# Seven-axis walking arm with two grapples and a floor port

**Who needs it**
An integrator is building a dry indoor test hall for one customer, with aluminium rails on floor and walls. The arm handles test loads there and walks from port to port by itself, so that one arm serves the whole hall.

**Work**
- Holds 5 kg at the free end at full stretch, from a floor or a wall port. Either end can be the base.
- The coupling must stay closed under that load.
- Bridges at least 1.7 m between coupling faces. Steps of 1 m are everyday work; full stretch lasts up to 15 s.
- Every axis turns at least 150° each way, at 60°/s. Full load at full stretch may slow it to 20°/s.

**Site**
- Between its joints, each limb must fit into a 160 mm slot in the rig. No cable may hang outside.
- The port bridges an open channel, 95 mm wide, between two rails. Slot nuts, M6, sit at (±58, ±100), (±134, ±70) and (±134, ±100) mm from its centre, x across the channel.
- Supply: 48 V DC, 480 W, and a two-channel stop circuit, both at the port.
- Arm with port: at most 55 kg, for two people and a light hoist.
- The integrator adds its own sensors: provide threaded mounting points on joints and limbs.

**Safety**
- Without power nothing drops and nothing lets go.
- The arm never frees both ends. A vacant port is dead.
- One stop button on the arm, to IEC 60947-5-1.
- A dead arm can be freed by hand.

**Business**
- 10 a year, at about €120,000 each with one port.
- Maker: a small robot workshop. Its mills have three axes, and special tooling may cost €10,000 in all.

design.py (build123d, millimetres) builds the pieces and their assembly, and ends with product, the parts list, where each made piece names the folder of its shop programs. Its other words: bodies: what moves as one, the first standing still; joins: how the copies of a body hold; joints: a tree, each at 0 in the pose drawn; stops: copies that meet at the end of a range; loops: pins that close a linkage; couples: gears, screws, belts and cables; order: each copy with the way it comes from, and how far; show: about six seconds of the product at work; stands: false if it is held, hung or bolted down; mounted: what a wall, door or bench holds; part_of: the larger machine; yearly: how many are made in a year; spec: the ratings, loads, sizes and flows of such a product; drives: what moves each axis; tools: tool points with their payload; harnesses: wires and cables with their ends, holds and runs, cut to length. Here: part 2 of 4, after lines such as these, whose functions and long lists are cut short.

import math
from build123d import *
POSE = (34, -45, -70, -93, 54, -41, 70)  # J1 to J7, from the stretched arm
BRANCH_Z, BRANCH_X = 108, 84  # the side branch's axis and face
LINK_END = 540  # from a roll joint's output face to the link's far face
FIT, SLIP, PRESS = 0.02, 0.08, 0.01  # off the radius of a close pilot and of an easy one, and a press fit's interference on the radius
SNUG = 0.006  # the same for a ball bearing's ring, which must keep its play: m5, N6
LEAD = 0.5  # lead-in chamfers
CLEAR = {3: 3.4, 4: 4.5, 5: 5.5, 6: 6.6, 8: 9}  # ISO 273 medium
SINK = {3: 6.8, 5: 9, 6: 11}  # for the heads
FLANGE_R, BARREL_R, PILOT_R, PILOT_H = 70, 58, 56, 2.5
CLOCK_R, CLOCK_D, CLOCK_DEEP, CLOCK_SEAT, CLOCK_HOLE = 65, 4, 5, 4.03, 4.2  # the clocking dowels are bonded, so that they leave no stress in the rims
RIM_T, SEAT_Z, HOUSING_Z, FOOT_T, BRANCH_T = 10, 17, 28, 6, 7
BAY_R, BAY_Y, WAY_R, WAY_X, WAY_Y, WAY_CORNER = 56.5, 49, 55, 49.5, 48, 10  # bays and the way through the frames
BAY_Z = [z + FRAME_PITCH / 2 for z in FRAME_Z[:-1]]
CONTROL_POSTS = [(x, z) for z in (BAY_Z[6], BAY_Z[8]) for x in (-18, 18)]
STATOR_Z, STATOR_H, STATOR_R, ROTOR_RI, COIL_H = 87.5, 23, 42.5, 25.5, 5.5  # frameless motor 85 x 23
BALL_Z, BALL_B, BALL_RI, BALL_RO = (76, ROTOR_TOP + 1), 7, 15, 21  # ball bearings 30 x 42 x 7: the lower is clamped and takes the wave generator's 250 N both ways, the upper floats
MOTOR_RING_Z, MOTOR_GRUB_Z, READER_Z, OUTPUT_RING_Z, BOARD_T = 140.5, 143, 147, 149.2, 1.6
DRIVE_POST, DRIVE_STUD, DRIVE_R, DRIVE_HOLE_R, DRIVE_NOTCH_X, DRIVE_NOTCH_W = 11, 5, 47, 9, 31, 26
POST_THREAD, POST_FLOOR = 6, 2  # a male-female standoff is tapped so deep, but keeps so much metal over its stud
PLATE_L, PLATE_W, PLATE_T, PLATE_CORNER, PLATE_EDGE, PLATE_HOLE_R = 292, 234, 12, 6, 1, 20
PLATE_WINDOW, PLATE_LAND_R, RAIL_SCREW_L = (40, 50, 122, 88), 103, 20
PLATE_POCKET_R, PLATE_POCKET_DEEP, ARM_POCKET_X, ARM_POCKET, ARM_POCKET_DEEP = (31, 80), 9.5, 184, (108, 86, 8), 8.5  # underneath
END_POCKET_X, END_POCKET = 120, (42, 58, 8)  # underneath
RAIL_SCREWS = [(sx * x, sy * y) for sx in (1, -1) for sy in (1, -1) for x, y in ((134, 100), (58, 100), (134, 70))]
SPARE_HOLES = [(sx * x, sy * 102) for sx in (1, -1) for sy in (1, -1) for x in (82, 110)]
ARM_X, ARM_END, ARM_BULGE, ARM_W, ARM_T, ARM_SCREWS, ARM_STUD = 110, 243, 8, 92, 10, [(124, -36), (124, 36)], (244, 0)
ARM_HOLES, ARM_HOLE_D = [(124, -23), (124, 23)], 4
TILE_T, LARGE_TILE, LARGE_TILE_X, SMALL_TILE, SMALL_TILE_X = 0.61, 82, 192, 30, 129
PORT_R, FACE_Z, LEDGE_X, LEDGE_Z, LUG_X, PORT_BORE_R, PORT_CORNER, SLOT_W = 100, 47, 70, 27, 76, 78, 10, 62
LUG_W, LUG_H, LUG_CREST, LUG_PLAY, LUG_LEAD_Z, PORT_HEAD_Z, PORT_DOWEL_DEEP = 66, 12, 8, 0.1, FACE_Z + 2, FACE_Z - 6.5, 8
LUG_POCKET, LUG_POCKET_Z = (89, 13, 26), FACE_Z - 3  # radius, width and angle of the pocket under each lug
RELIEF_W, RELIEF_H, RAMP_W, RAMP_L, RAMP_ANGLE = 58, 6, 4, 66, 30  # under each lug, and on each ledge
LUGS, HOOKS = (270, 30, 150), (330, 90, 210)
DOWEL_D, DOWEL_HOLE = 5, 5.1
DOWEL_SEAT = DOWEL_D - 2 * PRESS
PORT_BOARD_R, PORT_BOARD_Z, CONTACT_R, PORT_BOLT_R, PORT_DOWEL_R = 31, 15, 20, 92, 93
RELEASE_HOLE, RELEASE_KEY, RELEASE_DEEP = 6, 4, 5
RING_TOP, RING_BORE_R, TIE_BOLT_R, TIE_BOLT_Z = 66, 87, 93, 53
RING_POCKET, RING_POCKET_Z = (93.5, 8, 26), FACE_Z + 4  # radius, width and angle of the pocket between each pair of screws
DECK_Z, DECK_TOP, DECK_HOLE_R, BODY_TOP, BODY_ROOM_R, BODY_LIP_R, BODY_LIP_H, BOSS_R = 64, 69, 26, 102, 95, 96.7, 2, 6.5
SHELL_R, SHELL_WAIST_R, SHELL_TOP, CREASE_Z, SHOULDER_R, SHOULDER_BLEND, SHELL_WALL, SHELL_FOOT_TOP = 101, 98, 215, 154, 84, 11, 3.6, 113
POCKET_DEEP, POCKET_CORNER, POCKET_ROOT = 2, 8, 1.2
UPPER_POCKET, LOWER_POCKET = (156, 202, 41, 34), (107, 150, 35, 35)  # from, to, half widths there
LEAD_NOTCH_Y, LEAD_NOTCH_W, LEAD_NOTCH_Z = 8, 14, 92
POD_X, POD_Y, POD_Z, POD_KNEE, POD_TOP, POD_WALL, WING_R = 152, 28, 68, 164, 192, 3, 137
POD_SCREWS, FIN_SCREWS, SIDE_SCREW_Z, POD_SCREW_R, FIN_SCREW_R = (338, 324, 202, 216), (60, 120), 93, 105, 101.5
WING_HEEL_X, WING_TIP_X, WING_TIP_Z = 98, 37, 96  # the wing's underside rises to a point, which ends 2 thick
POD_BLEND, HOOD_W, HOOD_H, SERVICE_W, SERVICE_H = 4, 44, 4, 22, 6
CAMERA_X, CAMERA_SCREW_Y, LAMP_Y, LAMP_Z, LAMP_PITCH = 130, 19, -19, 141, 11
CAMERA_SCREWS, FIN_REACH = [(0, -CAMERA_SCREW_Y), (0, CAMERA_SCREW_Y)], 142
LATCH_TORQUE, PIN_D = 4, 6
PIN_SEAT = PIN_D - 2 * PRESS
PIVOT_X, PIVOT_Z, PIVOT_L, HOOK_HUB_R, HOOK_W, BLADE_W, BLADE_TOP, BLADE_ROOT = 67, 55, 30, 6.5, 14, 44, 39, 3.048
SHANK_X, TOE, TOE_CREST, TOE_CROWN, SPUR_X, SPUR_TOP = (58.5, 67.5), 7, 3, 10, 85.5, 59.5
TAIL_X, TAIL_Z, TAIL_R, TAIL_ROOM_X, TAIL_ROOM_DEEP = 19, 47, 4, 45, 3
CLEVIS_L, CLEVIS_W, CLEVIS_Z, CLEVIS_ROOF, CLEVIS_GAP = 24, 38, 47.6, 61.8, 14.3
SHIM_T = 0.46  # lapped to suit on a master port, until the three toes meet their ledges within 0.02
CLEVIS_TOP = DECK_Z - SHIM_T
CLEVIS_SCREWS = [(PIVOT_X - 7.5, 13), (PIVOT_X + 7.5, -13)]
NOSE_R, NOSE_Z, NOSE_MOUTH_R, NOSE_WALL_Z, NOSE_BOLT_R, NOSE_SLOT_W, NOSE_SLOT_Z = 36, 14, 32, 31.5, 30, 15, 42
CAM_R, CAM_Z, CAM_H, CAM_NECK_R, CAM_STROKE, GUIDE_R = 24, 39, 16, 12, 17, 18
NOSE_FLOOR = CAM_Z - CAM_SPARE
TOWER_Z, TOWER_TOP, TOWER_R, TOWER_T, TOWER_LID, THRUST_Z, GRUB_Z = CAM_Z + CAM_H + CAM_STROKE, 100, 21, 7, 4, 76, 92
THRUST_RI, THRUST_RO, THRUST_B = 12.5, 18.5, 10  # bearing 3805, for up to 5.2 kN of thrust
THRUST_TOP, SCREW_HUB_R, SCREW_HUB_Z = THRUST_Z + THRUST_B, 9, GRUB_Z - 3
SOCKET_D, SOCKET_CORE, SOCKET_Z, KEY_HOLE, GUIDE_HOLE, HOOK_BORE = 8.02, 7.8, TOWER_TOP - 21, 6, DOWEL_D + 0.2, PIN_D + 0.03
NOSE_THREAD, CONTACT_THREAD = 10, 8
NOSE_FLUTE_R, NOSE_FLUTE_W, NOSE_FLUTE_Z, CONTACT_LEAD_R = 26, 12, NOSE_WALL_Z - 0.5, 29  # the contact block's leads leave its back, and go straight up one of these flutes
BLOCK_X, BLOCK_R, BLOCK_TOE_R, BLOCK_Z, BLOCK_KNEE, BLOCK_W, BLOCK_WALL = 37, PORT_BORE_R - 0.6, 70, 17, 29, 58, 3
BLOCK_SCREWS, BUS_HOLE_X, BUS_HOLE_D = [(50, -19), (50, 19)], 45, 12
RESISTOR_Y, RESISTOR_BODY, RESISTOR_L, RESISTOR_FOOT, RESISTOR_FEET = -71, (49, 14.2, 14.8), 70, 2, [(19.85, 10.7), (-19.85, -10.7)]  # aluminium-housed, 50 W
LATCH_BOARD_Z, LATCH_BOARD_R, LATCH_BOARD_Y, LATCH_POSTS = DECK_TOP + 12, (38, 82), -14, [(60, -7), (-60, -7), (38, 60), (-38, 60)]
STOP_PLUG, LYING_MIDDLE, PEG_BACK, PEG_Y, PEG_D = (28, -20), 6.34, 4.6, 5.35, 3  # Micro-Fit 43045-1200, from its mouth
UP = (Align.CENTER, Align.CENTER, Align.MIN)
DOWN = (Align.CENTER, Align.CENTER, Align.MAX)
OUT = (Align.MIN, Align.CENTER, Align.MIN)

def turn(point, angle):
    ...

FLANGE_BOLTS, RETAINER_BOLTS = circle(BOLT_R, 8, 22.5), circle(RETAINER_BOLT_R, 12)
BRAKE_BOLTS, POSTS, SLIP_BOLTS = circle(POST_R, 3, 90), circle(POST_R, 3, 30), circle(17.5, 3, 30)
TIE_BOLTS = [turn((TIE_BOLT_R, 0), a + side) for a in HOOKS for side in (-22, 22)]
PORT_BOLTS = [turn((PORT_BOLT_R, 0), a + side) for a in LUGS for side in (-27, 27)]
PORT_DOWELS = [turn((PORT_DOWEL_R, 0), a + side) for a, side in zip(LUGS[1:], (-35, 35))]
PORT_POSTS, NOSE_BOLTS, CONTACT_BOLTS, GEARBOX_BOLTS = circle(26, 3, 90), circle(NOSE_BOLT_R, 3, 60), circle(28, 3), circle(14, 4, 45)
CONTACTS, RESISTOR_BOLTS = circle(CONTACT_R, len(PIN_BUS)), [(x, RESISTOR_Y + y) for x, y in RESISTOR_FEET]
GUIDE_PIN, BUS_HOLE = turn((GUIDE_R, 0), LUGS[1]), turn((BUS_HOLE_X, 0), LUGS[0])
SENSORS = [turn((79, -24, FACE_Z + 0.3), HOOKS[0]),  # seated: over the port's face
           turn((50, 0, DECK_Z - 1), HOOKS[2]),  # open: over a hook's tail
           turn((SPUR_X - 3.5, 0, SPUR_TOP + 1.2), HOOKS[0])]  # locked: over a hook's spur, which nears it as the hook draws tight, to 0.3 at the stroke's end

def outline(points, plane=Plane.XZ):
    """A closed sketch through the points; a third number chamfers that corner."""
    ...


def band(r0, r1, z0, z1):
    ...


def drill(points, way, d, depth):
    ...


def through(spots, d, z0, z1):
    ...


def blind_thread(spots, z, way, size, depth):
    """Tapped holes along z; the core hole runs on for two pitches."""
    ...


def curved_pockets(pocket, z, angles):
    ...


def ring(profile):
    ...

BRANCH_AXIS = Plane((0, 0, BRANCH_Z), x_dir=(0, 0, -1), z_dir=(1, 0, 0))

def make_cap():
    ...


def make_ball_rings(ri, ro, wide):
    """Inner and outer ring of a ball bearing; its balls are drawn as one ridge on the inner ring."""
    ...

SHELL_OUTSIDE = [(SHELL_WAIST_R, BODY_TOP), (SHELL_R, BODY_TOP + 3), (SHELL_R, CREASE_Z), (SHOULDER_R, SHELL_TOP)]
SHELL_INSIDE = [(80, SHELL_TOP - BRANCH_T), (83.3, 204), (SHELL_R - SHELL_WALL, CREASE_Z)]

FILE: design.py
GRAPPLE_SHELL = [(BODY_LIP_R, BODY_TOP), *SHELL_OUTSIDE, (PILOT_R, SHELL_TOP, LEAD), (PILOT_R, SHELL_TOP - 3), (PILOT_R - 2, SHELL_TOP - 3), (PILOT_R - 2, SHELL_TOP - BRANCH_T), *SHELL_INSIDE,
                 (SHELL_R - SHELL_WALL, SHELL_FOOT_TOP), (RING_BORE_R + 1, SHELL_FOOT_TOP), (RING_BORE_R + 1, BODY_TOP + BODY_LIP_H), (BODY_LIP_R, BODY_TOP + BODY_LIP_H)]
LATCH_BODY = [(DECK_HOLE_R, DECK_Z, LEAD), (RING_BORE_R - SLIP, DECK_Z, LEAD), (RING_BORE_R - SLIP, RING_TOP), (SHELL_R, RING_TOP, LEAD), (SHELL_WAIST_R, BODY_TOP - 0.2), (BODY_LIP_R - 0.1, BODY_TOP - 0.2),
              (BODY_LIP_R - 0.1, BODY_TOP + BODY_LIP_H, LEAD), (DECK_HOLE_R, BODY_TOP + BODY_LIP_H)]
COUPLING_RING = [(RING_BORE_R, FACE_Z, LEAD), (PORT_R, FACE_Z, LEAD), (PORT_R, RING_TOP, LEAD), (RING_BORE_R, RING_TOP, LEAD)]
NOSE = [(NOSE_MOUTH_R, NOSE_Z, 2), (NOSE_R, NOSE_Z, 1), (NOSE_R, DECK_Z, LEAD), (DECK_HOLE_R - SLIP, DECK_Z), (DECK_HOLE_R - SLIP, DECK_Z + 2, 0.3), (CAM_R, DECK_Z + 2, LEAD), (CAM_R, NOSE_FLOOR), (8, NOSE_FLOOR),
        (8, NOSE_WALL_Z), (NOSE_MOUTH_R, NOSE_WALL_Z)]
CAM_GROOVE = (CAM_NECK_R, TAIL_Z - TAIL_R - 0.05, TAIL_Z + TAIL_R + 0.05)
CAM_NUT = [(5, CAM_Z), (CAM_R - 0.04, CAM_Z, LEAD), *band(CAM_R - 0.04, *CAM_GROOVE), (CAM_R - 0.04, CAM_Z + CAM_H, LEAD), (5, CAM_Z + CAM_H)]
SCREW_TIP, THREAD_TOP, SCREW_SEAT_R = CAM_Z + 1, THRUST_Z - 6, THRUST_RI + SNUG
THREAD_RELIEF, SCREW_GROOVE, TOWER_GROOVE = (3.9, THREAD_TOP, THRUST_Z - 2), (11.95, THRUST_TOP, THRUST_TOP + 1.3), (19.5, THRUST_Z, THRUST_Z - 1.6)  # radius, from, to
LEAD_SCREW = [(0, SCREW_TIP), (5, SCREW_TIP, 1), *band(5, *THREAD_RELIEF)[:3], (THRUST_RI + 1.5, THRUST_Z - 2), (THRUST_RI + 1.5, THRUST_Z), (SCREW_SEAT_R, THRUST_Z), *band(SCREW_SEAT_R, *SCREW_GROOVE),
              (SCREW_SEAT_R, SCREW_HUB_Z, LEAD), (SCREW_HUB_R, SCREW_HUB_Z), (SCREW_HUB_R, GRUB_Z + 4, LEAD), (0, GRUB_Z + 4)]  # bearing 3805 and a DIN 471 groove
MOTOR_TOWER = [(THRUST_RO, TOWER_Z, LEAD), (CAM_R + 0.4, TOWER_Z), (CAM_R + 0.4, DECK_TOP - 1), (DECK_HOLE_R - SLIP, DECK_TOP - 1, 0.3), (DECK_HOLE_R - SLIP, DECK_TOP), (NOSE_R - 1, DECK_TOP, 0.3),
               (NOSE_R - 1, DECK_TOP + TOWER_T, 0.3), (TOWER_R, DECK_TOP + TOWER_T, 4), (TOWER_R, TOWER_TOP, LEAD), (11 + FIT, TOWER_TOP, 0.3),
               (11 + FIT, TOWER_TOP - TOWER_LID), (THRUST_RO - 1.4, TOWER_TOP - TOWER_LID), (THRUST_RO - 1.4, THRUST_TOP), (THRUST_RO, THRUST_TOP), *band(THRUST_RO, *TOWER_GROOVE)]  # bearing 3805 and a DIN 472 groove


def pocket_outline(pocket):
    z0, z1, w0, w1 = pocket
    return [(-w0, z0), (w0, z0), (w1, z1), (-w1, z1)]


def make_grapple_shell():
    floor = [(0, BODY_TOP), (SHELL_R - POCKET_DEEP, BODY_TOP), (SHELL_R - POCKET_DEEP, CREASE_Z), (SHOULDER_R - POCKET_DEEP, SHELL_TOP), (0, SHELL_TOP)]
    with BuildPart() as shell:
        revolve(outline(GRAPPLE_SHELL, Plane.XZ.rotated((0, 0, 90))), Axis.Z)
        fillet(shell.faces().sort_by(Axis.Z)[-1].outer_wire().edges(), SHOULDER_BLEND)
        for pocket, count, start in ((UPPER_POCKET, 6, 0), (LOWER_POCKET, 3, LUGS[0])):
            with BuildPart(mode=Mode.PRIVATE) as recess:
                with BuildSketch(Plane.YZ) as sketch:
                    Polygon(*pocket_outline(pocket), align=None)
                    fillet(sketch.vertices(), POCKET_CORNER)
                extrude(amount=SHELL_R + 1)
                revolve(outline(floor, Plane.YZ), Axis.Z, mode=Mode.SUBTRACT)
                fillet(recess.faces().filter_by(GeomType.PLANE, reverse=True).sort_by(SortBy.AREA)[-1].edges(), POCKET_ROOT)
            with PolarLocations(0, count, start):
                add(recess.part, mode=Mode.SUBTRACT)
        through(FLANGE_BOLTS, CLEAR[5], SHELL_TOP - BRANCH_T, SHELL_TOP)
        through([(CLOCK_R, 0)], CLOCK_HOLE, SHELL_TOP - BRANCH_T, SHELL_TOP)
        extrude(latch_room(), SHELL_FOOT_TOP - DECK_TOP, mode=Mode.SUBTRACT)
        through(TIE_BOLTS, 5, BODY_TOP + BODY_LIP_H, SHELL_FOOT_TOP)
    return shell.part


def latch_room():
    with BuildSketch(Plane.XY.offset(DECK_TOP)) as room:
        Circle(BODY_ROOM_R)
        with Locations(*TIE_BOLTS):
            Circle(BOSS_R, mode=Mode.SUBTRACT)
        fillet([v for v in room.vertices() if abs(v.Y) > 1], BOSS_R)
    return room.sketch


def make_latch_body():
    top = BODY_TOP + BODY_LIP_H
    with BuildPart() as body:
        revolve(outline(LATCH_BODY), Axis.Z)
        extrude(latch_room(), top - DECK_TOP, mode=Mode.SUBTRACT)
        chamfer([e for e in body.edges().filter_by(GeomType.CIRCLE) if e.is_closed and abs(e.center().Z - DECK_TOP) < 0.01], 0.3)
        with Locations((0, LEAD_NOTCH_Y, LEAD_NOTCH_Z)):
            Box(2 * SHELL_R, LEAD_NOTCH_W, top, align=UP, mode=Mode.SUBTRACT)
        with BuildSketch(Plane.XY.offset(DECK_Z)):  # room for the open hooks' tails
            for a in HOOKS:
                SlotCenterPoint(turn((DECK_HOLE_R, 0), a), turn((TAIL_ROOM_X - NOSE_SLOT_W / 2, 0), a), NOSE_SLOT_W)
        extrude(amount=TAIL_ROOM_DEEP, mode=Mode.SUBTRACT)
        through(TIE_BOLTS, CLEAR[5], DECK_Z, top)
        through([turn(p, a) for a in HOOKS for p in CLEVIS_SCREWS], CLEAR[5], DECK_Z, DECK_TOP)
        through([turn(p, a) for a in LUGS for p in BLOCK_SCREWS], CLEAR[3], DECK_Z, DECK_TOP)
        through(NOSE_BOLTS, CLEAR[4], DECK_Z, DECK_TOP)
        through([BUS_HOLE], BUS_HOLE_D, DECK_Z, DECK_TOP)
        through([p[:2] for p in SENSORS], 5, DECK_Z, DECK_TOP)  # M5 x 0.5
        through(LATCH_POSTS + RESISTOR_BOLTS, 3, DECK_Z, DECK_TOP)
        for a in POD_SCREWS + FIN_SCREWS:
            drill([turn((SHELL_R, 0, SIDE_SCREW_Z), a)], turn((-1, 0, 0), a), 3, 12)
    return body.part


def lug_outline(play=0):
    half = LUG_W / 2 + play
    return [(-half, FACE_Z), (half, FACE_Z), (half - LUG_H - 5 * play, FACE_Z + LUG_H + 5 * play), (LUG_H + 5 * play - half, FACE_Z + LUG_H + 5 * play)]


def make_coupling_ring():
    with BuildPart() as coupling:
        revolve(outline(COUPLING_RING), Axis.Z)
        for a in LUGS:
            extrude(outline(lug_outline(LUG_PLAY), Plane.YZ.rotated((0, 0, a))), SHELL_R, dir=turn((1, 0, 0), a), mode=Mode.SUBTRACT)
        extrude(curved_pockets(RING_POCKET, RING_POCKET_Z, HOOKS), RING_TOP - RING_POCKET_Z, mode=Mode.SUBTRACT)
        through(TIE_BOLTS, CLEAR[5], FACE_Z, RING_TOP)
        through(TIE_BOLTS, SINK[5], FACE_Z, TIE_BOLT_Z)
    return coupling.part


def make_nose():
    with BuildPart() as nose:
        revolve(outline(NOSE), Axis.Z)
        with Locations((0, 0, NOSE_SLOT_Z)):
            with PolarLocations(0, 3, HOOKS[0]):
                Box(NOSE_R + 1, NOSE_SLOT_W, 30, align=OUT, mode=Mode.SUBTRACT)
        blind_thread(NOSE_BOLTS, DECK_Z, -1, 4, NOSE_THREAD)
        blind_thread(CONTACT_BOLTS, NOSE_WALL_Z, 1, 3, CONTACT_THREAD)
        through([GUIDE_PIN], DOWEL_SEAT, NOSE_WALL_Z, NOSE_FLOOR)
        with BuildSketch(Plane.XY.offset(NOSE_FLUTE_Z)):
            for a in LUGS:
                SlotCenterPoint(turn((NOSE_R, 0), a), turn((NOSE_FLUTE_R + NOSE_FLUTE_W / 2, 0), a), NOSE_FLUTE_W)
        extrude(amount=DECK_Z - NOSE_FLUTE_Z, mode=Mode.SUBTRACT)
    return nose.part


def make_cam_nut():
    with BuildPart() as nut:
        revolve(outline(CAM_NUT), Axis.Z)
        through([GUIDE_PIN], GUIDE_HOLE, CAM_Z, CAM_Z + CAM_H)
    return nut.part


def make_lead_screw():
    with BuildPart() as screw:
        revolve(outline(LEAD_SCREW), Axis.Z)
        through([(0, 0)], SOCKET_D, SOCKET_Z, GRUB_Z + 4)
        through([(0, 0)], SOCKET_CORE, SOCKET_Z - 1, GRUB_Z)
        drill([(0, 0, GRUB_Z)], (1, 0, 0), 5, SCREW_HUB_R + 1)
        through([(0, 0)], RELEASE_KEY + 0.1, SCREW_TIP, SCREW_TIP + RELEASE_DEEP + 2)
        with BuildSketch(Plane.XY.offset(SCREW_TIP)):
            RegularPolygon(RELEASE_KEY / 2 + FIT, 6, major_radius=False)  # ISO 2936 key
        extrude(amount=RELEASE_DEEP, mode=Mode.SUBTRACT)
    return screw.part


def make_motor_tower():
    with BuildPart() as tower:
        revolve(outline(MOTOR_TOWER), Axis.Z)
        through(NOSE_BOLTS, CLEAR[4], DECK_TOP, DECK_TOP + TOWER_T)
        through(GEARBOX_BOLTS, CLEAR[3], TOWER_TOP - TOWER_LID, TOWER_TOP)
        drill([(0, 0, GRUB_Z)], (1, 0, 0), KEY_HOLE, TOWER_R + 1)  # for the set screw's key
    return tower.part

def hook_outline():
    """Toe, shank, hub, spur and tail. The pivot lies inside the ledge's edge, so the crowned toe passes 2.4 under that edge, and then draws the grapple down."""
    (back, front), tip, sole = SHANK_X, LEDGE_X + TOE, LEDGE_Z - 7
    crown = [(x, LEDGE_Z - TOE_CROWN + math.sqrt(TOE_CROWN ** 2 - (x - LEDGE_X - TOE_CREST) ** 2)) for x in (front, tip)]
    with BuildSketch(Plane.XZ) as sketch:
        with BuildLine():
            RadiusArc(*crown, TOE_CROWN)
            Polyline(crown[0], (front, PIVOT_Z - 7), (SPUR_X, PIVOT_Z), (SPUR_X, SPUR_TOP), (PIVOT_X, SPUR_TOP), (TAIL_X, TAIL_Z + 2.4), (TAIL_X, TAIL_Z - 2.4), (back, PIVOT_Z - 7),
                     (back, sole + 4), (back + 5, sole), (tip - 4, sole), (tip, sole + 4), crown[1])
        make_face()
        with Locations((PIVOT_X, PIVOT_Z)):
            Circle(HOOK_HUB_R)
        with Locations((TAIL_X, TAIL_Z)):
            Circle(TAIL_R)
        hollows = [crown[0], (front, PIVOT_Z - 7), (back, PIVOT_Z - 7), (PIVOT_X + 5, SPUR_TOP), (PIVOT_X - 5, SPUR_TOP), (TAIL_X + 2.6, TAIL_Z + 3), (TAIL_X + 3.4, TAIL_Z - 2)]
        fillet([sketch.vertices().sort_by_distance(p)[0] for p in hollows], 2.5)
        fillet(sketch.vertices().sort_by_distance(crown[1])[0], 0.8)
    return sketch.sketch


def make_hook():
    with BuildPart() as hook:
        extrude(hook_outline(), BLADE_W / 2, both=True)
        with BuildSketch(Plane.YZ):  # the cheeks
            with Locations(*[(side * (BLADE_W + HOOK_W) / 2, BLADE_TOP) for side in (1, -1)]):
                RectangleRounded(BLADE_W, 30, BLADE_ROOT, align=(Align.CENTER, Align.MIN))
        extrude(amount=PORT_R, mode=Mode.SUBTRACT)
        drill([(PIVOT_X, -HOOK_W, PIVOT_Z)], (0, 1, 0), HOOK_BORE, 2 * HOOK_W)
    return hook.part


def make_clevis():
    with BuildPart() as clevis:
        with Locations((PIVOT_X, 0, CLEVIS_Z)):
            Box(CLEVIS_L, CLEVIS_W, CLEVIS_TOP - CLEVIS_Z, align=UP)
            Box(CLEVIS_L, CLEVIS_GAP, CLEVIS_ROOF - CLEVIS_Z, align=UP, mode=Mode.SUBTRACT)
        through(CLEVIS_SCREWS, 5, CLEVIS_Z, CLEVIS_TOP)
        drill([(PIVOT_X, -CLEVIS_W / 2, PIVOT_Z)], (0, 1, 0), PIN_SEAT, CLEVIS_W)
    return clevis.part


def make_clevis_shim():
    with BuildPart() as shim:
        with Locations((PIVOT_X, 0, CLEVIS_TOP)):
            Box(CLEVIS_L, CLEVIS_W, SHIM_T, align=UP)
        through(CLEVIS_SCREWS, CLEAR[5], CLEVIS_TOP, DECK_Z)
    return shim.part


def guide_body(inset):
    """Its face is round about the grapple's axis, so that it centres without jamming while the lugs take out a twist."""
    half, near, sole = BLOCK_W / 2 - inset, BLOCK_X + inset, BLOCK_Z + inset
    with BuildPart() as body:
        revolve(outline([(20, sole), (BLOCK_TOE_R - inset / 2, sole), (BLOCK_R - inset, BLOCK_KNEE + inset / 4), (BLOCK_R - inset, DECK_Z), (20, DECK_Z)], Plane.XZ.rotated((0, 0, -60))), Axis.Z, 120)
        extrude(outline([(-half, sole, 8), (half, sole, 8), (half, DECK_TOP), (-half, DECK_TOP)], Plane.YZ), PORT_R, both=True, mode=Mode.INTERSECT)
        extrude(outline([(near, -half, 11), (PORT_R, -half), (PORT_R, half), (near, half, 11)], Plane.XY), DECK_TOP, both=True, mode=Mode.INTERSECT)
    return body.part


def make_guide_block():
    with BuildPart() as room:
        add(guide_body(BLOCK_WALL))
        with BuildSketch():
            for x, y in BLOCK_SCREWS:
                SlotCenterPoint((x, math.copysign(BLOCK_W / 2, y)), (x, y), 8)
        extrude(amount=DECK_Z, mode=Mode.SUBTRACT)
    with BuildPart() as block:
        add(guide_body(0))
        add(room.part, mode=Mode.SUBTRACT)
        with Locations((0, 0, BLOCK_Z + BLOCK_WALL)):  # way for the bus
            Box(BUS_HOLE_X, 26, DECK_Z, align=OUT, mode=Mode.SUBTRACT)
        drill([(BLOCK_R, 0, BLOCK_KNEE - 3)], (-1, 0, 0), 6, 12)
        through(BLOCK_SCREWS, 2.3, DECK_Z - 11, DECK_Z)
    return block.part


def grapple_room():
    """What pods and fin keep clear of: they bear on the latch body and stand off the shell."""
    return outline([(0, RING_TOP), (SHELL_R, RING_TOP), (SHELL_WAIST_R, BODY_TOP - 0.2), *[(r + 0.5, z) for r, z in SHELL_OUTSIDE], (0, SHELL_TOP)], Plane.XZ.rotated((0, 0, 180)))


def side_screw_holes(angles, head_r):
    for a in angles:
        drill([turn((BODY_ROOM_R, 0, SIDE_SCREW_Z), a)], turn((1, 0, 0), a), CLEAR[3], 20)
        drill([turn((head_r, 0, SIDE_SCREW_Z), a)], turn((1, 0, 0), a), 6.5, 50)


CHEEK = [(POD_X - 14, -POD_Y, POD_KNEE + 2), (POD_X - 6, -POD_Y, BODY_TOP - 1), (84, -60, BODY_TOP - 1)]  # the large facet of a pod's wedge
LEFT_CHEEK = [Vector(-x, y, z) for x, y, z in CHEEK]
SERVICE_FACE = Plane(LEFT_CHEEK[0] * 0.17 + LEFT_CHEEK[1] * 0.45 + LEFT_CHEEK[2] * 0.38, x_dir=LEFT_CHEEK[2] - LEFT_CHEEK[1], z_dir=(LEFT_CHEEK[1] - LEFT_CHEEK[0]).cross(LEFT_CHEEK[2] - LEFT_CHEEK[0]))


def pod_wedge(shift):
    rest = [(104, -POD_Y, POD_TOP - 4), (74, -38, POD_TOP - 6), (70, -58, BODY_TOP - 1), (70, -20, BODY_TOP - 1), (70, -20, POD_TOP - 6), (140, -20, BODY_TOP - 1)]
    with BuildPart() as wedge:
        ConvexPolyhedron([(x, y + shift, z) for x, y, z in CHEEK + rest])
        ridge = (Vector(CHEEK[0]) + Vector(CHEEK[2])) / 2 + (0, shift, 0)
        fillet(wedge.edges().sort_by_distance(ridge)[0], 2 * POD_BLEND)
    return wedge.part


def under_wing(lift=0):
    """What lies under the wing's sloping underside, and beyond its point."""
    return outline([(20, POD_Z), (WING_HEEL_X, POD_Z), (WING_TIP_X, WING_TIP_Z), (WING_TIP_X, POD_KNEE), (20, POD_KNEE)], Plane.XZ.shift_origin((0, 0, lift)))


def pod_wing():
    """It thins to a blunt end, 2 thick."""
    corner = turn((WING_R, 0), -42)
    with BuildPart() as wing:
        with BuildSketch(Plane.XY.offset(POD_Z)) as plan:
            with BuildLine():
                ThreePointArc((POD_X - 4, -POD_Y + 1), turn((WING_R + 5, 0), -26), corner)
                Polyline(corner, turn((SHELL_WAIST_R - 1, 0), -74), (60, -POD_Y + 1), (POD_X - 4, -POD_Y + 1))
            make_face()
            fillet(plan.vertices().sort_by_distance(corner)[0], 3 * POD_BLEND)
        extrude(amount=BODY_TOP - POD_Z)
        fillet([e for e in wing.edges().group_by(Axis.Z)[-1] if math.hypot(e.center().X, e.center().Y) > 110], POD_BLEND / 2)
        extrude(under_wing(), POD_X, both=True, mode=Mode.SUBTRACT)
    return wing.part


def wing_pocket():
    """Its floor follows the wing's underside."""
    floor = POD_WALL + 1
    with BuildPart() as pocket:
        revolve(outline(band(90, WING_R - 2, POD_Z + floor, SIDE_SCREW_Z - 6), Plane.XZ.rotated((0, 0, -30))), Axis.Z, 21)
        extrude(under_wing(floor), POD_X, both=True, mode=Mode.SUBTRACT)
    return pocket.part


def make_right_pod():
    with BuildPart() as pod:
        extrude(outline([(70, POD_Z), (POD_X, POD_Z), (POD_X, POD_KNEE), (114, POD_TOP), (70, POD_TOP)]), POD_Y, both=True)
        fillet(pod.edges().filter_by(Axis.Y).filter_by(lambda e: e.center().X > 100 and e.center().Z > BODY_TOP), 14)
        fillet([e for e in pod.edges() if abs(e.center().Y) > POD_Y - 0.1 and e.center().X > 80 and e.center().Z > POD_Z + 1], POD_BLEND - 1)
        add([pod_wedge(0), pod_wing()])
        revolve(grapple_room(), Axis.Z, mode=Mode.SUBTRACT)
        room = [(70, POD_Z + POD_WALL), (POD_X - POD_WALL, POD_Z + POD_WALL), (POD_X - POD_WALL, POD_KNEE - 2), (112, POD_TOP - POD_WALL), (70, POD_TOP - POD_WALL)]
        extrude(outline(room), POD_Y - POD_WALL, both=True, mode=Mode.SUBTRACT)
        add(pod_wedge(POD_WALL + 1), mode=Mode.SUBTRACT)
        add(wing_pocket(), mode=Mode.SUBTRACT)
        with BuildSketch(Plane.XY.offset(POD_Z)):
            with Locations((CAMERA_X, 0)):
                RectangleRounded(25, 31, 3)
        extrude(amount=POD_WALL, mode=Mode.SUBTRACT)
        with BuildSketch(Plane.YZ.offset(CAMERA_X + 9)):  # the hood is cut back in front of the camera
            with Locations((0, POD_Z)):
                RectangleRounded(HOOD_W, 2 * HOOD_H, 2)
        extrude(amount=POD_X - CAMERA_X, mode=Mode.SUBTRACT)
        through([(CAMERA_X, y) for _, y in CAMERA_SCREWS], CLEAR[3], POD_Z, POD_Z + POD_WALL)
        drill([(POD_X, LAMP_Y, LAMP_Z + k * LAMP_PITCH) for k in (-1, 0, 1)], (-1, 0, 0), 5.4, POD_WALL + 1)
        side_screw_holes(POD_SCREWS[:2], POD_SCREW_R)
    return pod.part


def make_left_pod():
    with BuildPart() as pod:
        mirror(make_right_pod(), Plane.YZ)
        with BuildSketch(SERVICE_FACE):
            RectangleRounded(SERVICE_W + 0.4, SERVICE_H + 0.4, 1)
        extrude(amount=-POD_WALL - 2, mode=Mode.SUBTRACT)
    return pod.part


def make_fin():
    with BuildPart() as fin:
        ConvexPolyhedron([(side * x, y, z) for side in (1, -1) for x, y, z in ((56, 76, POD_Z), (62, 76, BODY_TOP), (22, FIN_REACH, POD_Z), (22, FIN_REACH, POD_Z + 8), (44, 104, BODY_TOP - 2))])
        revolve(grapple_room(), Axis.Z, mode=Mode.SUBTRACT)
        with Locations((0, 104, POD_Z + POD_WALL)):
            Box(56, 36, 14, align=UP, mode=Mode.SUBTRACT)
        side_screw_holes(FIN_SCREWS, FIN_SCREW_R)
    return fin.part


def make_service_socket():
    with BuildPart() as socket:
        with BuildSketch():
            RectangleRounded(SERVICE_W + 3, SERVICE_H + 2, 1)
        extrude(amount=1)
        with BuildSketch():
            RectangleRounded(SERVICE_W, SERVICE_H, 1)
        extrude(amount=-5)
        with BuildSketch(Plane.XY.offset(1)) as mouth:  # Micro-D, MIL-DTL-83513
            Trapezoid(13, 4.6, 80)
            fillet(mouth.vertices(), 1)
            with GridLocations(18.2, 0, 2, 1):
                Circle(1.1)
        extrude(amount=-4, mode=Mode.SUBTRACT)
    return socket.part


def make_contact_block():
    with BuildPart() as block:
        revolve(outline([(RELEASE_HOLE / 2, 24), (NOSE_MOUTH_R - 0.2, 24), (NOSE_MOUTH_R - 0.2, NOSE_WALL_Z, LEAD), (RELEASE_HOLE / 2, NOSE_WALL_Z)]), Axis.Z)
        with Locations(*[(x, y, 24) for x, y in CONTACTS]):  # sprung pins, as the port's board presses them in
            Cylinder(1.5, 24 - PORT_BOARD_Z - BOARD_T, align=DOWN)
        through(CONTACT_BOLTS, CLEAR[3], 24, NOSE_WALL_Z)
    return block.part


def make_camera():
    with BuildPart() as camera:
        Box(28, 46, 22, align=UP)
        with BuildSketch():
            RectangleRounded(24, 30, 3)
        extrude(amount=-1)
        Cylinder(7, POD_WALL, align=DOWN)
        through(CAMERA_SCREWS, 3, 0, 7)
    return camera.part


def make_lamp_strip():
    with BuildPart() as strip:
        Box(5, 9, 2 * LAMP_PITCH + 7, align=(Align.MAX, Align.CENTER, Align.CENTER))
        with Locations(*[Plane((0, 0, k * LAMP_PITCH), z_dir=(1, 0, 0)) for k in (-1, 0, 1)]):
            Cylinder(2.5, 2, align=UP)
    return strip.part


def make_braking_resistor():
    with BuildPart() as resistor:
        Box(*RESISTOR_BODY, align=UP)
        chamfer(resistor.edges().filter_by(Axis.X).group_by(Axis.Z)[-1], 3)
        with Locations(*RESISTOR_FEET):
            Box(9.3, 7.4, RESISTOR_FOOT, align=UP)
        with Locations((0, 0, RESISTOR_BODY[2] / 2)):  # terminals
            Box(RESISTOR_L, 1, 4)
        through(RESISTOR_FEET, 3.2, 0, RESISTOR_FOOT)
    return resistor.part


def make_sensor():
    return ring([(0, 0), (2.5, 0, 0.3), (2.5, 26), (2, 26), (2, 28), (0, 28)])


# ---- Port

PORT_BLANK = [(LEDGE_X - 5, PLATE_T), (PORT_R, PLATE_T), (PORT_R, FACE_Z + LUG_H, 1), (LEDGE_X - 5, FACE_Z + LUG_H)]


def port_opening():
    """The corners of the six-sided opening: ledges for the hooks, and flats for the guide blocks."""
    half = (2 * LUG_X - LEDGE_X) / math.sqrt(3)
    return [turn((LEDGE_X, y), a) for a in HOOKS for y in (-half, half)]


RAMP_TIP_X, RAMP_DEEP = LEDGE_X - 1, (RAMP_W + 1) / math.tan(math.radians(RAMP_ANGLE))  # where the ramp's flank would end


def ledge_ramp():
    """It leads an open hook past the ledge."""
    with BuildPart() as ramp:
        extrude(outline([(RAMP_TIP_X, FACE_Z - RAMP_DEEP), (LEDGE_X + RAMP_W, FACE_Z), (RAMP_TIP_X, FACE_Z)]), RAMP_L / 2, both=True)
        for side in (1, -1):
            revolve(ramp.faces().filter_by(Axis.Y).sort_by(Axis.Y)[-(side > 0)], Axis((RAMP_TIP_X, side * RAMP_L / 2, 0), (0, 0, side)), 90)
    return ramp.part


def make_port_ring():
    with BuildSketch(Plane.YZ.offset(LEDGE_X)) as lug:
        Polygon(*lug_outline(), align=None)
        fillet(lug.vertices().group_by(Axis.Y)[-1], LUG_CREST)
    with BuildPart() as port:
        with Locations((0, 0, PLATE_T)):
            Cylinder(PORT_R + 1, FACE_Z - PLATE_T, align=UP)
        for a in LUGS:
            extrude(lug.sketch.rotate(Axis.Z, a), PORT_R, dir=turn((1, 0, 0), a))
            lead_in = [(LUG_X - 1, LUG_LEAD_Z - 1), (LUG_X + LUG_H, LUG_LEAD_Z + LUG_H), (LUG_X - 1, LUG_LEAD_Z + LUG_H)]
            extrude(outline(lead_in, Plane.XZ.rotated((0, 0, a))), LUG_W / 2, both=True, mode=Mode.SUBTRACT)
        revolve(outline(PORT_BLANK), Axis.Z, mode=Mode.INTERSECT)
        with BuildSketch() as opening:
            Polygon(*port_opening(), align=None)
            fillet(opening.vertices(), PORT_CORNER)
            with BuildSketch():  # the bore that centres the guide blocks hollows each flat
                Circle(PORT_BORE_R)
                with PolarLocations(LUG_X, 3, LUGS[0]):
                    Rectangle(LUG_H, LUG_W, mode=Mode.INTERSECT)
        extrude(amount=FACE_Z + LUG_H, mode=Mode.SUBTRACT)
        extrude(curved_pockets(LUG_POCKET, PLATE_T, LUGS), LUG_POCKET_Z - PLATE_T, mode=Mode.SUBTRACT)
        with PolarLocations(0, 3, HOOKS[0]):
            Box(PORT_R + 1, SLOT_W, LEDGE_Z, align=OUT, mode=Mode.SUBTRACT)
        ramp = ledge_ramp()
        with PolarLocations(0, 3, HOOKS[0]):
            add(ramp, mode=Mode.SUBTRACT)
        with PolarLocations(0, 3, LUGS[0]):
            Box(PORT_R + 1, RELIEF_W, PLATE_T + RELIEF_H, align=OUT, mode=Mode.SUBTRACT)
        through(PORT_BOLTS, CLEAR[6], PLATE_T, FACE_Z)
        through(PORT_BOLTS, SINK[6], PORT_HEAD_Z, FACE_Z)
        through(PORT_DOWELS, DOWEL_HOLE, PLATE_T, PLATE_T + PORT_DOWEL_DEEP)
    return port.part


def plate_window():
    x0, y0, x1, y1 = PLATE_WINDOW
    with BuildSketch() as window:
        Polygon((x0, y0), (x1, y0), (x1, y1), (x0, y1), align=None)
        Circle(PLATE_LAND_R, mode=Mode.SUBTRACT)
        fillet(window.vertices(), 5)
    return window.sketch


def make_port_plate():
    with BuildPart() as plate:
        with BuildSketch():
            RectangleRounded(PLATE_L, PLATE_W, PLATE_CORNER)
            Circle(PLATE_HOLE_R, mode=Mode.SUBTRACT)
            with BuildSketch(mode=Mode.SUBTRACT):
                add(plate_window())
                mirror(about=Plane.YZ)
                mirror(about=Plane.XZ)
        extrude(amount=PLATE_T)
        chamfer(plate.faces().sort_by(Axis.Z)[-1].outer_wire().edges(), PLATE_EDGE)
        through(RAIL_SCREWS + SPARE_HOLES, CLEAR[6], 0, PLATE_T)
        through(PORT_BOLTS, 6, 0, PLATE_T)
        revolve(outline(band(*PLATE_POCKET_R, 0, PLATE_POCKET_DEEP)), Axis.Z, mode=Mode.SUBTRACT)
        with BuildSketch():
            with PolarLocations(END_POCKET_X, 2):
                RectangleRounded(*END_POCKET)
        extrude(amount=PLATE_POCKET_DEEP, mode=Mode.SUBTRACT)
        through(PORT_DOWELS, DOWEL_SEAT, 0, PLATE_T)
        through([turn(p, a) for a in (0, 180) for p in ARM_SCREWS], 5, 0, PLATE_T)
        through(PORT_POSTS, 3, 0, PLATE_T)
    return plate.part


def make_marker_arm():
    with BuildPart() as arm:
        with BuildSketch(Plane.XY.offset(PLATE_T)) as sketch:
            with BuildLine():
                Polyline((ARM_END, ARM_W / 2), (ARM_X, ARM_W / 2), (ARM_X, -ARM_W / 2), (ARM_END, -ARM_W / 2))
                ThreePointArc((ARM_END, -ARM_W / 2), (ARM_END + ARM_BULGE, 0), (ARM_END, ARM_W / 2))
            make_face()
            fillet(sketch.vertices(), 3)
        extrude(amount=ARM_T)
        with BuildSketch(Plane.XY.offset(PLATE_T)):
            with Locations((ARM_POCKET_X, 0)):
                RectangleRounded(*ARM_POCKET)
        extrude(amount=ARM_POCKET_DEEP, mode=Mode.SUBTRACT)
        through(ARM_SCREWS, CLEAR[5], PLATE_T, PLATE_T + ARM_T)
        through(ARM_HOLES, ARM_HOLE_D, PLATE_T, PLATE_T + ARM_T)
        through([ARM_STUD], 5, PLATE_T, PLATE_T + ARM_T)
    return arm.part


def marker(size):
    with BuildPart() as tile:
        Box(size, size, TILE_T, align=UP)
    return tile.part


def make_large_marker():
    return marker(LARGE_TILE)


def make_small_marker():
    return marker(SMALL_TILE)


# ---- Bare boards

CONTROL_L, CONTROL_W = 104, 60
CONTROL_Z = BAY_Z[7]
CONTROL_HOLES = [(z - CONTROL_Z, x) for x, z in CONTROL_POSTS]


def make_drive_board():
    with BuildPart() as board:
        with BuildSketch():
            Circle(DRIVE_R)
            Circle(DRIVE_HOLE_R, mode=Mode.SUBTRACT)
            with Locations((DRIVE_NOTCH_X, 0)):  # room for the plug that faces the side branch
                RectangleRounded(DRIVE_R, DRIVE_NOTCH_W, 1, align=(Align.MIN, Align.CENTER), mode=Mode.SUBTRACT)
        extrude(amount=BOARD_T)
        through([(DRIVE_NOTCH_X - PEG_BACK, y) for y in (-PEG_Y, PEG_Y)], PEG_D, 0, BOARD_T)
        through(POSTS, 3.2, 0, BOARD_T)
    return board.part


def make_latch_board():
    with BuildPart() as board:
        revolve(outline(band(*LATCH_BOARD_R, 0, BOARD_T)), Axis.Z)
        split(bisect_by=Plane((0, LATCH_BOARD_Y, 0), z_dir=(0, 1, 0)))
        through(LATCH_POSTS, 3.2, 0, BOARD_T)
    return board.part


def make_control_board():
    with BuildPart() as board:
        Box(CONTROL_L, CONTROL_W, BOARD_T, align=UP)
        through(CONTROL_HOLES, 3.2, 0, BOARD_T)
        through([(side * (CONTROL_L / 2 - PEG_BACK), y) for side in (1, -1) for y in (-PEG_Y, PEG_Y)], PEG_D, 0, BOARD_T)
    return board.part


def make_port_board():
    with BuildPart() as board:
        Cylinder(PORT_BOARD_R, BOARD_T, align=UP)
        through(PORT_POSTS, 3.2, 0, BOARD_T)
        through([(0, 0)], RELEASE_HOLE, 0, BOARD_T)
    return board.part


# ---- Small bought parts


def make_stop_switch():
    return ring([(0, -16), (7, -16), (7, -10), (8, -10), (8, 0), (12, 0), (12, 3, 1), (5.1, 3), (5.1, -6), (0, -6)])


def make_stop_button():
    with BuildPart() as button:
        with BuildSketch(Plane.XZ):
            with BuildLine():
                Polyline((0, 20), (0, -2), (5, -2), (5, 8), (14, 9), (20, 12), (20, 16))
                TangentArc((0, 20), (20, 16), tangent=(1, 0))
            make_face()
        revolve(axis=Axis.Z)
    return button.part


def make_tie_mount():
    with BuildPart() as mount:
        Box(13, 13, 1.2, align=UP)
        Box(6, 8, 4.2, align=UP)
        with Locations((0, 0, 1.2)):
            Box(6, 4, 1.8, align=UP, mode=Mode.SUBTRACT)
    return mount.part


def make_knob():
    return ring([(0, -4), (1.5, -4), (1.5, 0), (7, 0), (7, 5), (15, 7), (15, 13, 2), (0, 13)])


def post_floor(length):
    return max(length - POST_THREAD, POST_FLOOR)


def make_standoff(length, stud=0):
    with BuildPart() as post:
        with BuildSketch():
            RegularPolygon(2.75, 6, major_radius=False)
        extrude(amount=length)
        if stud:
            Cylinder(1.5, stud, align=DOWN)
        through([(0, 0)], 3, post_floor(length) if stud else 0, length)
    return post.part


def make_nut(d, across, thick):
    with BuildPart() as nut:
        with BuildSketch():
            RegularPolygon(across / 2, 6, major_radius=False)
            Circle(d / 2, mode=Mode.SUBTRACT)
        extrude(amount=thick)
    return nut.part


def make_dowel(length, d=DOWEL_D):
    return ring([(0, 0), (d / 2, 0, 0.1 * d), (d / 2, length, 0.1 * d), (0, length)])  # ISO 2338


def make_hardened_pin(length):
    return ring([(0, 0), (PIN_D / 2 - 0.3, 0), (PIN_D / 2, 1.2), (PIN_D / 2, length, 0.3), (0, length)])  # ISO 8734


def socket_screw(d, length, head, key, deep):
    with BuildPart() as screw:
        revolve(outline([(0, -length), (d / 2, -length, 0.12 * d), *head, (0, head[-1][1])]), Axis.Z)
        with BuildSketch(Plane.XY.offset(head[-1][1])):
            RegularPolygon(key / 2, 6, major_radius=False)
        extrude(amount=-deep, mode=Mode.SUBTRACT)
    return screw.part


def make_cap_screw(d, length):
    across, key = {3: (5.5, 2.5), 4: (7, 3), 5: (8.5, 4), 6: (10, 5), 8: (13, 6)}[d]  # ISO 4762
    return socket_screw(d, length, [(d / 2, 0), (across / 2, 0), (across / 2, d, 0.1 * d)], key, 0.55 * d)


def make_button_screw(d, length):
    r, h = 0.95 * d, 0.55 * d  # ISO 7380
    return socket_screw(d, length, [(d / 2, 0), (r, 0), (r, 0.15 * h), (0.9 * r, 0.4 * h), (0.7 * r, 0.75 * h), (0.45 * r, h)], {2.5: 1.5, 3: 2, 5: 3}[d], 0.35 * d)


def make_countersunk_screw():
    return socket_screw(3, 8, [(1.5, -1.86), (3.36, 0)], 2, 1.3)  # ISO 10642 M3 x 8


def make_set_screw(d, length):
    return socket_screw(d, length, [(d / 2, 0)], d / 2, d / 2)  # ISO 4026


def make_tapping_screw():
    return ring([(0, -13), (0.3, -13), (1.45, -10.7), (1.45, 0), (2.75, 0), (2.75, 2.4, 1), (0, 2.4)])


# ---- Output bearing, as sold

CROSSED_ROLLER_BEARING_D = 70  # bore
CROSSED_ROLLER_BEARING_OD = 100  # outer diameter
CROSSED_ROLLER_BEARING_B = 13  # width
CROSSED_ROLLER_BEARING_PITCH = 84.2  # rollers' circle
CROSSED_ROLLER_BEARING_ROLLER = 4.9  # roller diameter, about
CROSSED_ROLLER_BEARING_SEAM = 100  # diameter at which the split shows


def make_crossed_roller_bearing_outer_ring():
    p, h, c = CROSSED_ROLLER_BEARING_PITCH / 2, CROSSED_ROLLER_BEARING_ROLLER * 0.707, CROSSED_ROLLER_BEARING_B / 2
    with BuildPart() as ring:
        with BuildSketch(Plane.XZ):
            with BuildLine():  # the V is the rollers' track
                Polyline((p + 0.25, 0), (CROSSED_ROLLER_BEARING_OD / 2, 0), (CROSSED_ROLLER_BEARING_OD / 2, CROSSED_ROLLER_BEARING_B), (p + 0.25, CROSSED_ROLLER_BEARING_B), (p + 0.25, c + h), (p + 0.25 + h, c), (p + 0.25, c - h), close=True)
            make_face()
        revolve(axis=Axis.Z)
        chamfer(ring.edges().filter_by(GeomType.CIRCLE).group_by(SortBy.RADIUS)[-1], CROSSED_ROLLER_BEARING_B * 0.05)
        with BuildSketch(Plane.XZ):
            with Locations((CROSSED_ROLLER_BEARING_SEAM / 2, c)):
                Rectangle(0.8, CROSSED_ROLLER_BEARING_B * 0.04)
        revolve(axis=Axis.Z, mode=Mode.SUBTRACT)
    return ring.part


def make_crossed_roller_bearing_inner_ring():
    p, h, c = CROSSED_ROLLER_BEARING_PITCH / 2, CROSSED_ROLLER_BEARING_ROLLER * 0.707, CROSSED_ROLLER_BEARING_B / 2
    with BuildPart() as ring:
        with BuildSketch(Plane.XZ):
            with BuildLine():  # the row of crossed rollers is drawn as one ridge on this ring
                Polyline((CROSSED_ROLLER_BEARING_D / 2, 0), (p - 0.25, 0), (p - 0.25, c - h), (p, c - h), (p + h, c), (p, c + h), (p - 0.25, c + h), (p - 0.25, CROSSED_ROLLER_BEARING_B), (CROSSED_ROLLER_BEARING_D / 2, CROSSED_ROLLER_BEARING_B), close=True)
            make_face()
        revolve(axis=Axis.Z)
        chamfer(ring.edges().filter_by(GeomType.CIRCLE).group_by(SortBy.RADIUS)[0], CROSSED_ROLLER_BEARING_B * 0.05)
        with BuildSketch(Plane.XZ):
            with Locations((CROSSED_ROLLER_BEARING_SEAM / 2, c)):
                Rectangle(0.8, CROSSED_ROLLER_BEARING_B * 0.04)
        revolve(axis=Axis.Z, mode=Mode.SUBTRACT)
    return ring.part


# ---- Joint motor, as sold

FRAMELESS_MOTOR_OD = 2 * STATOR_R  # stator's outer diameter
FRAMELESS_MOTOR_STACK = STATOR_H  # length of the lamination stack
FRAMELESS_MOTOR_LEN = STATOR_H + 2 * COIL_H  # stator's length over both end windings
FRAMELESS_MOTOR_GAP_D = 63  # stator's inner diameter
FRAMELESS_MOTOR_GAP = 0.6  # air gap between rotor and stator
FRAMELESS_MOTOR_BORE = 51  # rotor's bore
FRAMELESS_MOTOR_RIM = 2.2  # bare rim on the stack's end faces, outside the windings
FRAMELESS_MOTOR_SLOTS = 18  # stator slots
FRAMELESS_MOTOR_POLES = 20  # rotor poles
FRAMELESS_MOTOR_HALL = 3  # Hall sensors, hung from a board over the upper windings down to the rotor's magnets; 0 if none
FRAMELESS_MOTOR_BOARD = 2.5  # height that the sensor board adds at +z
FRAMELESS_MOTOR_WIRE = 2  # phase lead's outer diameter


def make_frameless_motor_stack():
    with BuildPart() as stack:
        with Locations((0, 0, FRAMELESS_MOTOR_STACK / 2)):
            Cylinder(FRAMELESS_MOTOR_OD / 2, FRAMELESS_MOTOR_STACK)
            Cylinder(FRAMELESS_MOTOR_GAP_D / 2, FRAMELESS_MOTOR_STACK, mode=Mode.SUBTRACT)
        with Locations((0, 0, FRAMELESS_MOTOR_STACK / 2)):
            with PolarLocations(FRAMELESS_MOTOR_GAP_D / 2, FRAMELESS_MOTOR_SLOTS):
                Box(2.4, 1.2, FRAMELESS_MOTOR_STACK, mode=Mode.SUBTRACT)  # slot mouths between the teeth
    return stack.part


def make_frameless_motor_windings():
    tall = (FRAMELESS_MOTOR_LEN - FRAMELESS_MOTOR_STACK) / 2
    outer, inner = FRAMELESS_MOTOR_OD / 2 - FRAMELESS_MOTOR_RIM, FRAMELESS_MOTOR_GAP_D / 2 + 1.3
    with BuildPart() as windings:
        for z in (-tall / 2, FRAMELESS_MOTOR_STACK + tall / 2):
            with Locations((0, 0, z)):
                Cylinder(outer, tall)
                Cylinder(inner, tall, mode=Mode.SUBTRACT)
        ends = windings.edges().filter_by(GeomType.CIRCLE).group_by(Axis.Z)
        chamfer(ends[0] + ends[-1], tall * 0.3)
        for z in (-tall, FRAMELESS_MOTOR_STACK + tall):
            with Locations((0, 0, z)):
                with PolarLocations((outer + inner) / 2, FRAMELESS_MOTOR_SLOTS):
                    Box(outer - inner + 2, 0.5 + FRAMELESS_MOTOR_OD / 150, tall * 1.5, mode=Mode.SUBTRACT)  # between the coils
    return windings.part


def make_frameless_motor_rotor():
    outer = FRAMELESS_MOTOR_GAP_D / 2 - FRAMELESS_MOTOR_GAP
    with BuildPart() as rotor:
        with Locations((0, 0, FRAMELESS_MOTOR_STACK / 2)):
            Cylinder(outer, FRAMELESS_MOTOR_STACK + 4)  # the magnets stand 2 mm out at each end
            Cylinder(FRAMELESS_MOTOR_BORE / 2, FRAMELESS_MOTOR_STACK + 4, mode=Mode.SUBTRACT)
            with PolarLocations(outer, FRAMELESS_MOTOR_POLES):
                Box((outer - FRAMELESS_MOTOR_BORE / 2) * 1.1, 0.5, FRAMELESS_MOTOR_STACK + 4, mode=Mode.SUBTRACT)  # between the magnets
    return rotor.part


def make_frameless_motor_leads():
    top = (FRAMELESS_MOTOR_LEN + FRAMELESS_MOTOR_STACK) / 2
    mid = (FRAMELESS_MOTOR_OD / 2 - FRAMELESS_MOTOR_RIM + FRAMELESS_MOTOR_GAP_D / 2 + 1.3) / 2
    with BuildPart() as leads:
        for k in (-1, 0, 1):  # three phases; the first 15 mm of about 300
            with Locations(Location((0, 0, 0), (0, 0, 180 + (k + 0.5) * 360 / FRAMELESS_MOTOR_SLOTS)) * Location((mid, 0, top + 7.5))):
                Cylinder(FRAMELESS_MOTOR_WIRE / 2, 15)
        if FRAMELESS_MOTOR_HALL:
            with BuildPart(mode=Mode.ADD):
                with Locations((0, 0, top + 0.6)):
                    Cylinder(mid + 2, 1.2)
                    Cylinder(FRAMELESS_MOTOR_GAP_D / 2 + 0.4, 1.2, mode=Mode.SUBTRACT)
                    Box(FRAMELESS_MOTOR_OD, FRAMELESS_MOTOR_OD, 9, align=(Align.MAX, Align.CENTER, Align.CENTER), mode=Mode.SUBTRACT)
                for k in (-1, 0, 1):  # the sensors reach down beside the magnets' ends, 120 electrical degrees apart
                    with Locations(Location((0, 0, 0), (0, 0, k * 240 / FRAMELESS_MOTOR_POLES)) * Location((FRAMELESS_MOTOR_GAP_D / 2 + 0.65, 0, FRAMELESS_MOTOR_STACK + 0.2))):
                        Box(1, 2.8, top + 0.8 - FRAMELESS_MOTOR_STACK, align=(Align.CENTER, Align.CENTER, Align.MIN))
                for k in (-2, -1, 0, 1, 2):
                    with Locations((mid, k * 1.4, top + FRAMELESS_MOTOR_BOARD / 2)):
                        Box(1.2, 1.2, FRAMELESS_MOTOR_BOARD)  # pads of the five thin sensor leads
    return leads.part


# ---- Latch motor, as sold

PLANETARY_GEAR_MOTOR_D = 36  # gearbox diameter
PLANETARY_GEAR_MOTOR_MOTOR = 35.8  # motor diameter
PLANETARY_GEAR_MOTOR_GEAR = 39.5  # gearbox length, longer with each stage
PLANETARY_GEAR_MOTOR_CAN = 57  # motor length behind it
PLANETARY_GEAR_MOTOR_ENC = 0  # encoder's length behind the motor, without its plug; 0 without one
PLANETARY_GEAR_MOTOR_SHAFT = 8  # shaft diameter
PLANETARY_GEAR_MOTOR_FLAT = 7  # shaft thickness at the flat
PLANETARY_GEAR_MOTOR_CUT = 15  # length of the flat
PLANETARY_GEAR_MOTOR_E = 20  # shaft length from the front face
PLANETARY_GEAR_MOTOR_BOSS = 22  # centring boss diameter
PLANETARY_GEAR_MOTOR_BH = 2.5  # centring boss height
PLANETARY_GEAR_MOTOR_PCD = 28  # bolt circle
PLANETARY_GEAR_MOTOR_N = 4  # tapped holes
PLANETARY_GEAR_MOTOR_MS = 3  # thread of the holes
PLANETARY_GEAR_MOTOR_DEEP = 7  # depth of the holes

def make_planetary_gear_motor_gearbox():
    with BuildPart() as box:
        with Locations((0, 0, -PLANETARY_GEAR_MOTOR_GEAR / 2)):
            Cylinder(PLANETARY_GEAR_MOTOR_D / 2, PLANETARY_GEAR_MOTOR_GEAR)
        chamfer(box.edges(), 0.4)
        with BuildSketch(Plane.XY.offset(-PLANETARY_GEAR_MOTOR_DEEP - 1), Plane.XY.offset(2 - PLANETARY_GEAR_MOTOR_GEAR)):
            Circle(PLANETARY_GEAR_MOTOR_D / 2)
            Circle(PLANETARY_GEAR_MOTOR_D / 2 - 0.4, mode=Mode.SUBTRACT)
        extrude(amount=0.5, mode=Mode.SUBTRACT)  # joints of front cover, ring gear and motor flange
        with Locations((0, 0, PLANETARY_GEAR_MOTOR_BH / 2)):
            Cylinder(PLANETARY_GEAR_MOTOR_BOSS / 2, PLANETARY_GEAR_MOTOR_BH)
        with PolarLocations(PLANETARY_GEAR_MOTOR_PCD / 2, PLANETARY_GEAR_MOTOR_N, 45):
            Cylinder(PLANETARY_GEAR_MOTOR_MS / 2, 2 * PLANETARY_GEAR_MOTOR_DEEP, mode=Mode.SUBTRACT)
        Cylinder(PLANETARY_GEAR_MOTOR_SHAFT / 2 + 0.1, 2 * PLANETARY_GEAR_MOTOR_DEEP, mode=Mode.SUBTRACT)
    return box.part


def make_planetary_gear_motor_motor():
    end = -PLANETARY_GEAR_MOTOR_GEAR - PLANETARY_GEAR_MOTOR_CAN
    with BuildPart() as motor:
        with Locations((0, 0, end + PLANETARY_GEAR_MOTOR_CAN / 2)):
            Cylinder(PLANETARY_GEAR_MOTOR_MOTOR / 2, PLANETARY_GEAR_MOTOR_CAN)
        fillet(motor.edges().group_by(Axis.Z)[0], PLANETARY_GEAR_MOTOR_MOTOR * 0.03)
        with Locations((0, 0, end + PLANETARY_GEAR_MOTOR_CAN * 0.45)):
            Cylinder(PLANETARY_GEAR_MOTOR_MOTOR / 2 + 0.08, PLANETARY_GEAR_MOTOR_CAN * 0.6)  # flux ring rolled round the can
        if PLANETARY_GEAR_MOTOR_ENC:
            with Locations((0, 0, end - PLANETARY_GEAR_MOTOR_ENC / 2)):
                Cylinder(PLANETARY_GEAR_MOTOR_MOTOR * 0.45, PLANETARY_GEAR_MOTOR_ENC)  # encoder under its cap
            with Locations((0, -PLANETARY_GEAR_MOTOR_MOTOR * 0.2, end - PLANETARY_GEAR_MOTOR_ENC - 2)):
                Box(15, 5, 5)  # six-way plug
            with Locations((0, -PLANETARY_GEAR_MOTOR_MOTOR * 0.2, end - PLANETARY_GEAR_MOTOR_ENC - 3)):
                Box(13, 3.6, 4, mode=Mode.SUBTRACT)
        else:
            with Locations((0, 0, end - 1)):
                Cylinder(PLANETARY_GEAR_MOTOR_MOTOR * 0.16, 2)  # rear bearing
            with Locations((PLANETARY_GEAR_MOTOR_MOTOR * 0.33, 0, end - 2.5), (-PLANETARY_GEAR_MOTOR_MOTOR * 0.33, 0, end - 2.5)):
                Box(0.5, PLANETARY_GEAR_MOTOR_MOTOR * 0.09, 7)  # terminals
    return motor.part


def make_planetary_gear_motor_shaft():
    with BuildPart() as shaft:
        with Locations((0, 0, (PLANETARY_GEAR_MOTOR_E - PLANETARY_GEAR_MOTOR_DEEP) / 2)):
            Cylinder(PLANETARY_GEAR_MOTOR_SHAFT / 2, PLANETARY_GEAR_MOTOR_E + PLANETARY_GEAR_MOTOR_DEEP)
        chamfer(shaft.edges().group_by(Axis.Z)[-1], 0.4)
        with Locations((PLANETARY_GEAR_MOTOR_FLAT, 0, PLANETARY_GEAR_MOTOR_E - PLANETARY_GEAR_MOTOR_CUT / 2)):
            Box(PLANETARY_GEAR_MOTOR_SHAFT, PLANETARY_GEAR_MOTOR_SHAFT, PLANETARY_GEAR_MOTOR_CUT, mode=Mode.SUBTRACT)  # the flat
    return shaft.part


# ---- Where everything sits

FLIP = Rot(180, 0, 0)
BRANCH = Location(BRANCH_AXIS.offset(BRANCH_X))
ON_SHELL = Pos(0, 0, SHELL_TOP) * Rot(0, 0, 180)
ROLLS, STOPPED = (2, 4), (0, 1, 3, 5, 6)  # the joints inside the links, and the others
TWIST = [Rot(0, 0, angle + (0 if k in ROLLS else 180)) for k, angle in enumerate(POSE)]
PORT = [Pos(0, 0, RAIL_SCREW_L - PLATE_T)]  # the plate lies on the rig's rails, and its screws reach into them
J1 = PORT[0] * ON_SHELL * TWIST[0]
J2 = J1 * BRANCH * TWIST[1]
J3 = J2 * BRANCH * TWIST[2]
J4 = J3 * Pos(0, 0, LINK_END) * FLIP * BRANCH.inverse()
ELBOW = J4 * TWIST[3].inverse() * FLIP * Pos(0, 0, -HOUSING_Z)
J5 = ELBOW * BRANCH * FLIP * Pos(0, 0, -LINK_END)
J6 = J5 * TWIST[4].inverse() * BRANCH.inverse()
J7 = J6 * TWIST[5].inverse() * BRANCH.inverse()
JOINTS = [J1, J2, J3, J4, J5, J6, J7]  # on the motor's side
OUTPUTS = [joint * twist.inverse() for joint, twist in zip(JOINTS, TWIST)]
HOUSINGS, LINKS = [J1, J2, J4, ELBOW, J6, J7], [J3, J5]
SHELLS = [link * Rot(0, 0, a) for link in LINKS for a in (0, 180)]
MOTORS = [joint * Pos(0, 0, STATOR_Z) * Rot(0, 0, -180 / FRAMELESS_MOTOR_SLOTS) for joint in JOINTS]
GRAPPLES = [*PORT, OUTPUTS[6] * ON_SHELL.inverse()]
HOOK_FRAMES = [g * Rot(0, 0, a) for g in GRAPPLES for a in HOOKS]
LUG_FRAMES = [g * Rot(0, 0, a) for g in GRAPPLES for a in LUGS]
POD_FRAMES = [g * Rot(0, 0, a) for g in GRAPPLES for a in (0, 180)]
ARM_FRAMES = POD_FRAMES[:2]
CONTROL_POST = 12
CONTROL = J3 * Location(Plane((0, BAY_Y - CONTROL_POST, CONTROL_Z), x_dir=(0, 0, 1), z_dir=(0, -1, 0)))
MOUNTS = [(12, BAY_Y, BAY_Z[4]), (0, WAY_Y, LINK_END - 18)]
TO_X, TO_MINUS_X, TO_Y, TO_MINUS_Y = Rot(0, 90, 0), Rot(0, -90, 0), Rot(-90, 0, 0), Rot(90, 0, 0)


def copies(piece, frames, spots=((0, 0),), z=0, facing=Location()):
    return [frame * Pos(*(*spot, z)[:3]) * facing * piece for frame in frames for spot in spots]


if __name__ == "__main__":
    cap, shell, body, right_pod, left_pod, fin = make_cap(), make_grapple_shell(), make_latch_body(), make_right_pod(), make_left_pod(), make_fin()
    ball_inner, ball_outer = make_ball_rings(BALL_RI, BALL_RO, BALL_B)
